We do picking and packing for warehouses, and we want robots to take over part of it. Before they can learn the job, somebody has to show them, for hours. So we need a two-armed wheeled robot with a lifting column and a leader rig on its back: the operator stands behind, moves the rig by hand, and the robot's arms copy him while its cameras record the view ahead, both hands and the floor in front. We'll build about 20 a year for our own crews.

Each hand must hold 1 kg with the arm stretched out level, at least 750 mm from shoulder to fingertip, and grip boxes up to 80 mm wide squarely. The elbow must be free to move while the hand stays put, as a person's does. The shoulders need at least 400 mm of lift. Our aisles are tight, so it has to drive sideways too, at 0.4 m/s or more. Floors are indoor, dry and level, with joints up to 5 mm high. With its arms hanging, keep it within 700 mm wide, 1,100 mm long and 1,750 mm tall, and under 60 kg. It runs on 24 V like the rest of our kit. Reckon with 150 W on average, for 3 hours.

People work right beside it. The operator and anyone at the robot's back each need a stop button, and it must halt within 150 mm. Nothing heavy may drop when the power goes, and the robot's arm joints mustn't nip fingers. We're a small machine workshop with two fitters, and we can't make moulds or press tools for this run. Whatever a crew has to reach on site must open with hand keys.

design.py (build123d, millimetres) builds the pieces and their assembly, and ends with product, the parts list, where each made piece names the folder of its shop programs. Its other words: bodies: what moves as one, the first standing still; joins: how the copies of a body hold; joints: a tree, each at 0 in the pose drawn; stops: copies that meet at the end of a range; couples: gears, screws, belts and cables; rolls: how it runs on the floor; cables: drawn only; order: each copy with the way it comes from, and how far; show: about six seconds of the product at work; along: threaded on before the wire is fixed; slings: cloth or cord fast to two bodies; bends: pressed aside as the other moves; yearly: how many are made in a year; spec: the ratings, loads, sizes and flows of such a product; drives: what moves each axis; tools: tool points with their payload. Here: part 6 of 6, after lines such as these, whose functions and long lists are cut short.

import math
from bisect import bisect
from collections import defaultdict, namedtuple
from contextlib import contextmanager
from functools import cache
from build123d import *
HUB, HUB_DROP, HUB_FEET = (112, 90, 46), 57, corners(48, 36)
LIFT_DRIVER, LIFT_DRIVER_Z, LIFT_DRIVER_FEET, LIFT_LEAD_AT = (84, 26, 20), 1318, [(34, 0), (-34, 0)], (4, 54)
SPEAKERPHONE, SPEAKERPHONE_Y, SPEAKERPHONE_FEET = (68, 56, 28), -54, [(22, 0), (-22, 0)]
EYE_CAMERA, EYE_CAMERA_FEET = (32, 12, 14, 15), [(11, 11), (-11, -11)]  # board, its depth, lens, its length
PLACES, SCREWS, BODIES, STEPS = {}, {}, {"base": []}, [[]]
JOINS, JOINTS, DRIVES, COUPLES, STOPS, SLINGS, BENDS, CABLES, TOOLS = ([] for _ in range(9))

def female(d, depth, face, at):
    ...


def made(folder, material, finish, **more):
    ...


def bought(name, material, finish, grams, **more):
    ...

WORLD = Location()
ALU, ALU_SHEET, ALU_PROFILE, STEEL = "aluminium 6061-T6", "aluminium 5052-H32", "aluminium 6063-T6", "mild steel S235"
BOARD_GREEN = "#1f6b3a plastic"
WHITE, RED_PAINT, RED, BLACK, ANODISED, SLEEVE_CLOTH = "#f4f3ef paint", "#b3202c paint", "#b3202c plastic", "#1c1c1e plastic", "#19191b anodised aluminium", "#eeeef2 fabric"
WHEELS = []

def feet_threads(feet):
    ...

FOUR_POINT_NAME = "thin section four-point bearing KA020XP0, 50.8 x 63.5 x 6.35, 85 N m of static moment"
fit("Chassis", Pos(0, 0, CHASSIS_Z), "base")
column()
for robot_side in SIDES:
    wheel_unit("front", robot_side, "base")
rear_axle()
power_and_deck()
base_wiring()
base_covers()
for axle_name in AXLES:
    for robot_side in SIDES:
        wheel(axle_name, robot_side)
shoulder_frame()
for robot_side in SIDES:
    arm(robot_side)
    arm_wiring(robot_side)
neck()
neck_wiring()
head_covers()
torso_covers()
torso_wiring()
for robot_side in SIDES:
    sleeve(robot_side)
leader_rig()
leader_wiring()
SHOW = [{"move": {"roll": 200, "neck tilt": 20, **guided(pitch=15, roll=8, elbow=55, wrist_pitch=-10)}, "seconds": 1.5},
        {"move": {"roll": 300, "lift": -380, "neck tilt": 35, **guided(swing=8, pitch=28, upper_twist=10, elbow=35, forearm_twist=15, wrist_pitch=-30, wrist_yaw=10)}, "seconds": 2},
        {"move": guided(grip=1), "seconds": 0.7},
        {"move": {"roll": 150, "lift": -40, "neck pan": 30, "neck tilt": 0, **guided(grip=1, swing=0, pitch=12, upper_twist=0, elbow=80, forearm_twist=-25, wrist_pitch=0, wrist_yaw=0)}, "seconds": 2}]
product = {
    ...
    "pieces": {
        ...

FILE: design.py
        "Slider": made("slider", "acetal (POM)", "#9c9c9c plastic"),
        "Guide rod": made("guide_rod", "aluminium 7075-T6", "#8d8f92 anodised aluminium"),
        "Finger": made("finger", "ABS", "#e0261f plastic"),
        "Camera hood": made("camera_hood", "ABS", BLACK),
        "Hand camera": bought("barrel camera 16 mm, USB, 5 V", "aluminium", ANODISED, 14),
        "Upper sleeve guard": made("upper_sleeve_guard", "PETG", BLACK),
        "Forearm sleeve guard": made("forearm_sleeve_guard", "PETG", BLACK),
        "Shoulder sleeve panel A": made("shoulder_sleeve_panel_a", "fabric", SLEEVE_CLOTH),
        "Shoulder sleeve panel B": made("shoulder_sleeve_panel_b", "fabric", SLEEVE_CLOTH),
        "Elbow sleeve panel A": made("elbow_sleeve_panel_a", "fabric", SLEEVE_CLOTH),
        "Elbow sleeve panel B": made("elbow_sleeve_panel_b", "fabric", SLEEVE_CLOTH),
        "Wrist sleeve panel A": made("wrist_sleeve_panel_a", "fabric", SLEEVE_CLOTH),
        "Wrist sleeve panel B": made("wrist_sleeve_panel_b", "fabric", SLEEVE_CLOTH),
        "Shoulder plate": made("shoulder_plate", ALU, "aluminium"),
        "Shroud": made("shroud", ALU_SHEET, ANODISED),
        "Clinch nut M4": {"bought": "CLINCH M4"},
        "Chest shell": made("chest_shell", "PETG", WHITE),
        "Back shell": made("back_shell", "PETG", WHITE),
        "Left shoulder cap": made("left_shoulder_cap", "resin", RED_PAINT),
        "Right shoulder cap": made("right_shoulder_cap", "resin", RED_PAINT),
        "Magnet": {"bought": "MAGNET 8x3"},
        "Back plate": made("back_plate", ALU_SHEET, ANODISED),
        "Bus hub": bought("bus hub 24 V 50 A: eight fused RS-485 ports with stop input and braking switch, USB 3 hub and 5 V supply", "aluminium", ANODISED, 340, threads=feet_threads(HUB_FEET)),
        "Lift driver": bought("DC motor driver 24 V 10 A, RS-485, with encoder, end switch and stop inputs", "aluminium", ANODISED, 60, threads=feet_threads(LIFT_DRIVER_FEET)),
        "Speakerphone": bought("speakerphone, USB, 5 V 2 W", "ABS", "#dedad4 plastic", 90, threads=feet_threads(SPEAKERPHONE_FEET)),
        "Neck link": made("neck_link", "PETG", BLACK),
        "Left gaiter panel": made("left_gaiter_panel", "fabric", "black fabric"),
        "Right gaiter panel": made("right_gaiter_panel", "fabric", "black fabric"),
        "Camera carrier": made("camera_carrier", ALU_SHEET, ANODISED),
        "Eye camera": bought("board camera 32 x 32 with M12 lens, USB, 5 V", "ABS", "black plastic", 25, threads=female(2.5, 6, WORLD, EYE_CAMERA_FEET)),
        "Clinch standoff": {"bought": "STANDOFF M3x8"},
        "Lamp board": made("lamp_board", "FR4", BOARD_GREEN),
        "Face shell": made("face_shell", "PETG", WHITE),
        "Head shell": made("head_shell", "PETG", WHITE),
        "Eye bezel": made("eye_bezel", ALU, ANODISED),
        "Eye lens": made("eye_lens", "acrylic", "clear"),
        "Lamp cover": made("lamp_cover", "resin", "#c9f7e8 plastic"),
        "Leader stub": made("leader_stub", ALU_PROFILE, ANODISED),
        "Leader strut": made("leader_strut", ALU_PROFILE, ANODISED),
        "Leader post": made("leader_post", ALU_PROFILE, ANODISED),
        "Leader cheek": made("leader_cheek", ALU, ANODISED),
        "Leader bridge": made("leader_bridge", ALU, ANODISED),
        "Leader cap": made("leader_cap", "ABS", BLACK),
        "Leader grip": made("leader_grip", "ABS", BLACK),
        "Trigger": made("trigger", "ABS", BLACK),
        "Bus splitter": bought("servo bus splitter 24 V 5 A, RS-485, two outlets fused at 3 A", "ABS", "#c9c4c0 plastic", 20),
        "Stop box": made("stop_box", "ABS", BLACK),
        "Slot nut": bought("hammer nut M4 for slot 8", "steel", "zinc steel", 3, threads=female(4, 6, Pos(0, 0, -0.7), [(0, 0)])),
        "Wing nut": {"bought": "DIN315 M6"},
        "Lock nut": {"bought": "ISO7040 M6"},
        "Bus plug": bought("keyed four-pole plug of a servo lead, 24 V 3 A", "PA6", "black plastic", 0.4),
        "P-clip 4": bought("nylon P-clip 4 mm, 10 wide, M4, black", "PA6", "black plastic", 0.5, flexible=True),
        "P-clip 6": bought("nylon P-clip 6 mm, 10 wide, M4, black", "PA6", "black plastic", 0.6, flexible=True),
        "P-clip 8": bought("nylon P-clip 8 mm, 10 wide, M4, black", "PA6", "black plastic", 0.8, flexible=True),
        "P-clip 12": bought("nylon P-clip 12 mm, 10 wide, M4, black", "PA6", "black plastic", 1, flexible=True),
        "Clip nut": {"bought": "ISO10511 M4"},
        "Cable tie": bought("cable tie 3.6 x 300, nylon, 180 N", "PA6", "black plastic", 1, flexible=True),
        "Locking plug": bought("keyed locking plug of a supply or motor lead, 24 V 8 A", "PA6", "black plastic", 0.8),
        "Power plug": bought("keyed plug XT30 2+2 of a servo lead, 24 V 15 A", "PA6", "black plastic", 1.2),
        "Trunk plug": bought("keyed twelve-pole Mini-Fit plug, 24 V, 13 A a pole", "PA6", "black plastic", 5),
        "Signal plug": bought("keyed locking four-pole plug of a stop, coil or switch lead, 24 V 1 A", "PA6", "black plastic", 0.4),
        "USB plug": bought("USB Type-C plug, 5 V 3 A", "PA6", "black plastic", 0.8),
        "Network plug": bought("Ethernet plug 8P8C", "PC", "black plastic", 1.5),
        "Bearing 6902 outer ring": {"bought": "BEARING 6902"},
        "Bearing 6902 inner ring": {"bought": "BEARING 6902"},
        "Bearing 6806 outer ring": bought("thin section bearing 30 x 42 x 7, radial, 2.9 kN", "bearing steel", "ground steel", 17),
        "Bearing 6806 inner ring": bought("thin section bearing 30 x 42 x 7, radial, 2.9 kN", "bearing steel", "ground steel", 9),
        "Bearing 6201 outer ring": {"bought": "BEARING 6201"},
        "Bearing 6201 inner ring": {"bought": "BEARING 6201"},
        "Bearing F688 outer ring": bought("flanged ball bearing F688ZZ, 8 x 16 x 5", "bearing steel", "ground steel", 3),
        "Bearing F688 inner ring": bought("flanged ball bearing F688ZZ, 8 x 16 x 5", "bearing steel", "ground steel", 1.5),
        "Bearing crossed outer ring": bought("crossed-roller ring RB3010, 30 x 55 x 10", "bearing steel", "ground steel", 71),
        "Bearing crossed inner ring": bought("crossed-roller ring RB3010, 30 x 55 x 10", "bearing steel", "ground steel", 49),
        "Bearing four-point outer ring": bought(FOUR_POINT_NAME, "bearing steel", "ground steel", 27),
        "Bearing four-point inner ring": bought(FOUR_POINT_NAME, "bearing steel", "ground steel", 18),
        **{name: {"bought": f"{standard} M{d}x{length}"} for name, (standard, d, length) in SCREWS.items()},
        **{f"Button screw {size}": {"bought": f"ISO7380 {size}", "finish": "zinc steel"} for size in ("M2.5x6", "M3x25")},
    },
    "bodies": BODIES,
    "joins": JOINS,
    "joints": JOINTS,
    "drives": DRIVES,
    "couples": COUPLES,
    "stops": STOPS,
    "slings": SLINGS,
    "bends": BENDS,
    "tools": TOOLS,
    "rolls": {"along": [0, -1, 0], "wheels": WHEELS},

    # Battery rail, 24 V (19.8 empty, 25.2 full), 60 A: two packs of three cells lie in series, so neither can feed the other; each watches its own cells and thermistor.
    #   The breaker on the rear panel lies in the link between them, and isolates both. The charge socket feeds the rail through a diode and a 5 A fuse.
    #   A pack has a fuse of its own, and its XT60 plug fits only the two battery headers: breaker (Mega-Fit), contactors (XT60 of the other sex) and brake (XT30) each have their own kind,
    #   and so have charger, main switch, safety relay and computer.
    # Control rail, 24 V, 5 A: through the main switch to the computer, the safety relay and the hub's 5 V supply. A stop leaves it on.
    # Drive rail, 24 V, 60 A: behind two contactors in series, whose coils the safety relay feeds and whose mirror contacts it watches. Either stop button, on the
    #   leader post or on the rear panel, breaks both its channels. Its instant outputs then act by stop leads of their own, without computer or bus: the hub takes the supply
    #   off arms, neck and lift and shorts those ports, and the lift driver shorts its motor (stop category 0); both wheel drivers ramp to rest within 0.5 s, in 125 mm at most
    #   (category 1). The computer is only told, and starts no move. After 0.5 s the relay drops both contactors. The second's break contact then shorts the rail, as it does
    #   when the supply fails, so every motor brakes through its bridge: the worm holds the lift, the wheels drag, and an arm that is up sinks slowly against its shorted
    #   motors. Only the reset button closes the contactors and the stop lines again.
    #   A suppressor diode takes what the motors feed back. Each branch carries RS-485 from the computer:
    #   wheels, 2 x 10 A: a lead to each two-channel driver, and from there a lead with phases and encoder lines to each wheel motor;
    #   leader rig, 5 A: a lead up the strut to the splitter, and a daisy chain of 3 A through the nine servos of each leader arm;
    #   trunk, 2 x 25 A: the hanging cable to the hub on the torso's back. The hub fuses each lead for its cores and plugs: the lift driver (motor, absolute encoder
    #   and both end switches) at 7.5 A, the neck's two servos at 3 A, and three chains in each arm: swing, pitch and roll at 15 A, upper twist to wrist pitch at 10 A,
    #   wrist yaw and grip at 3 A. Every servo holds its own driver and absolute encoder; none has a brake.
    # 5 V rail, 3 A: from the hub to both eye cameras, both hand cameras, the speakerphone and the lamp board. Their data reach the computer by a shielded USB 3 lead of its own,
    #   laced to the trunk. The fisheye camera hangs on the computer's USB, and the rear panel's network socket on its Ethernet port. A wireless game pad drives wheels, lift and neck.
    "cables": CABLES,
    "order": STEPS[0],
    "show": SHOW,
    "spec": {"grams": 46000, "volts": 24, "watts": 150, "run_hours": 3},
}
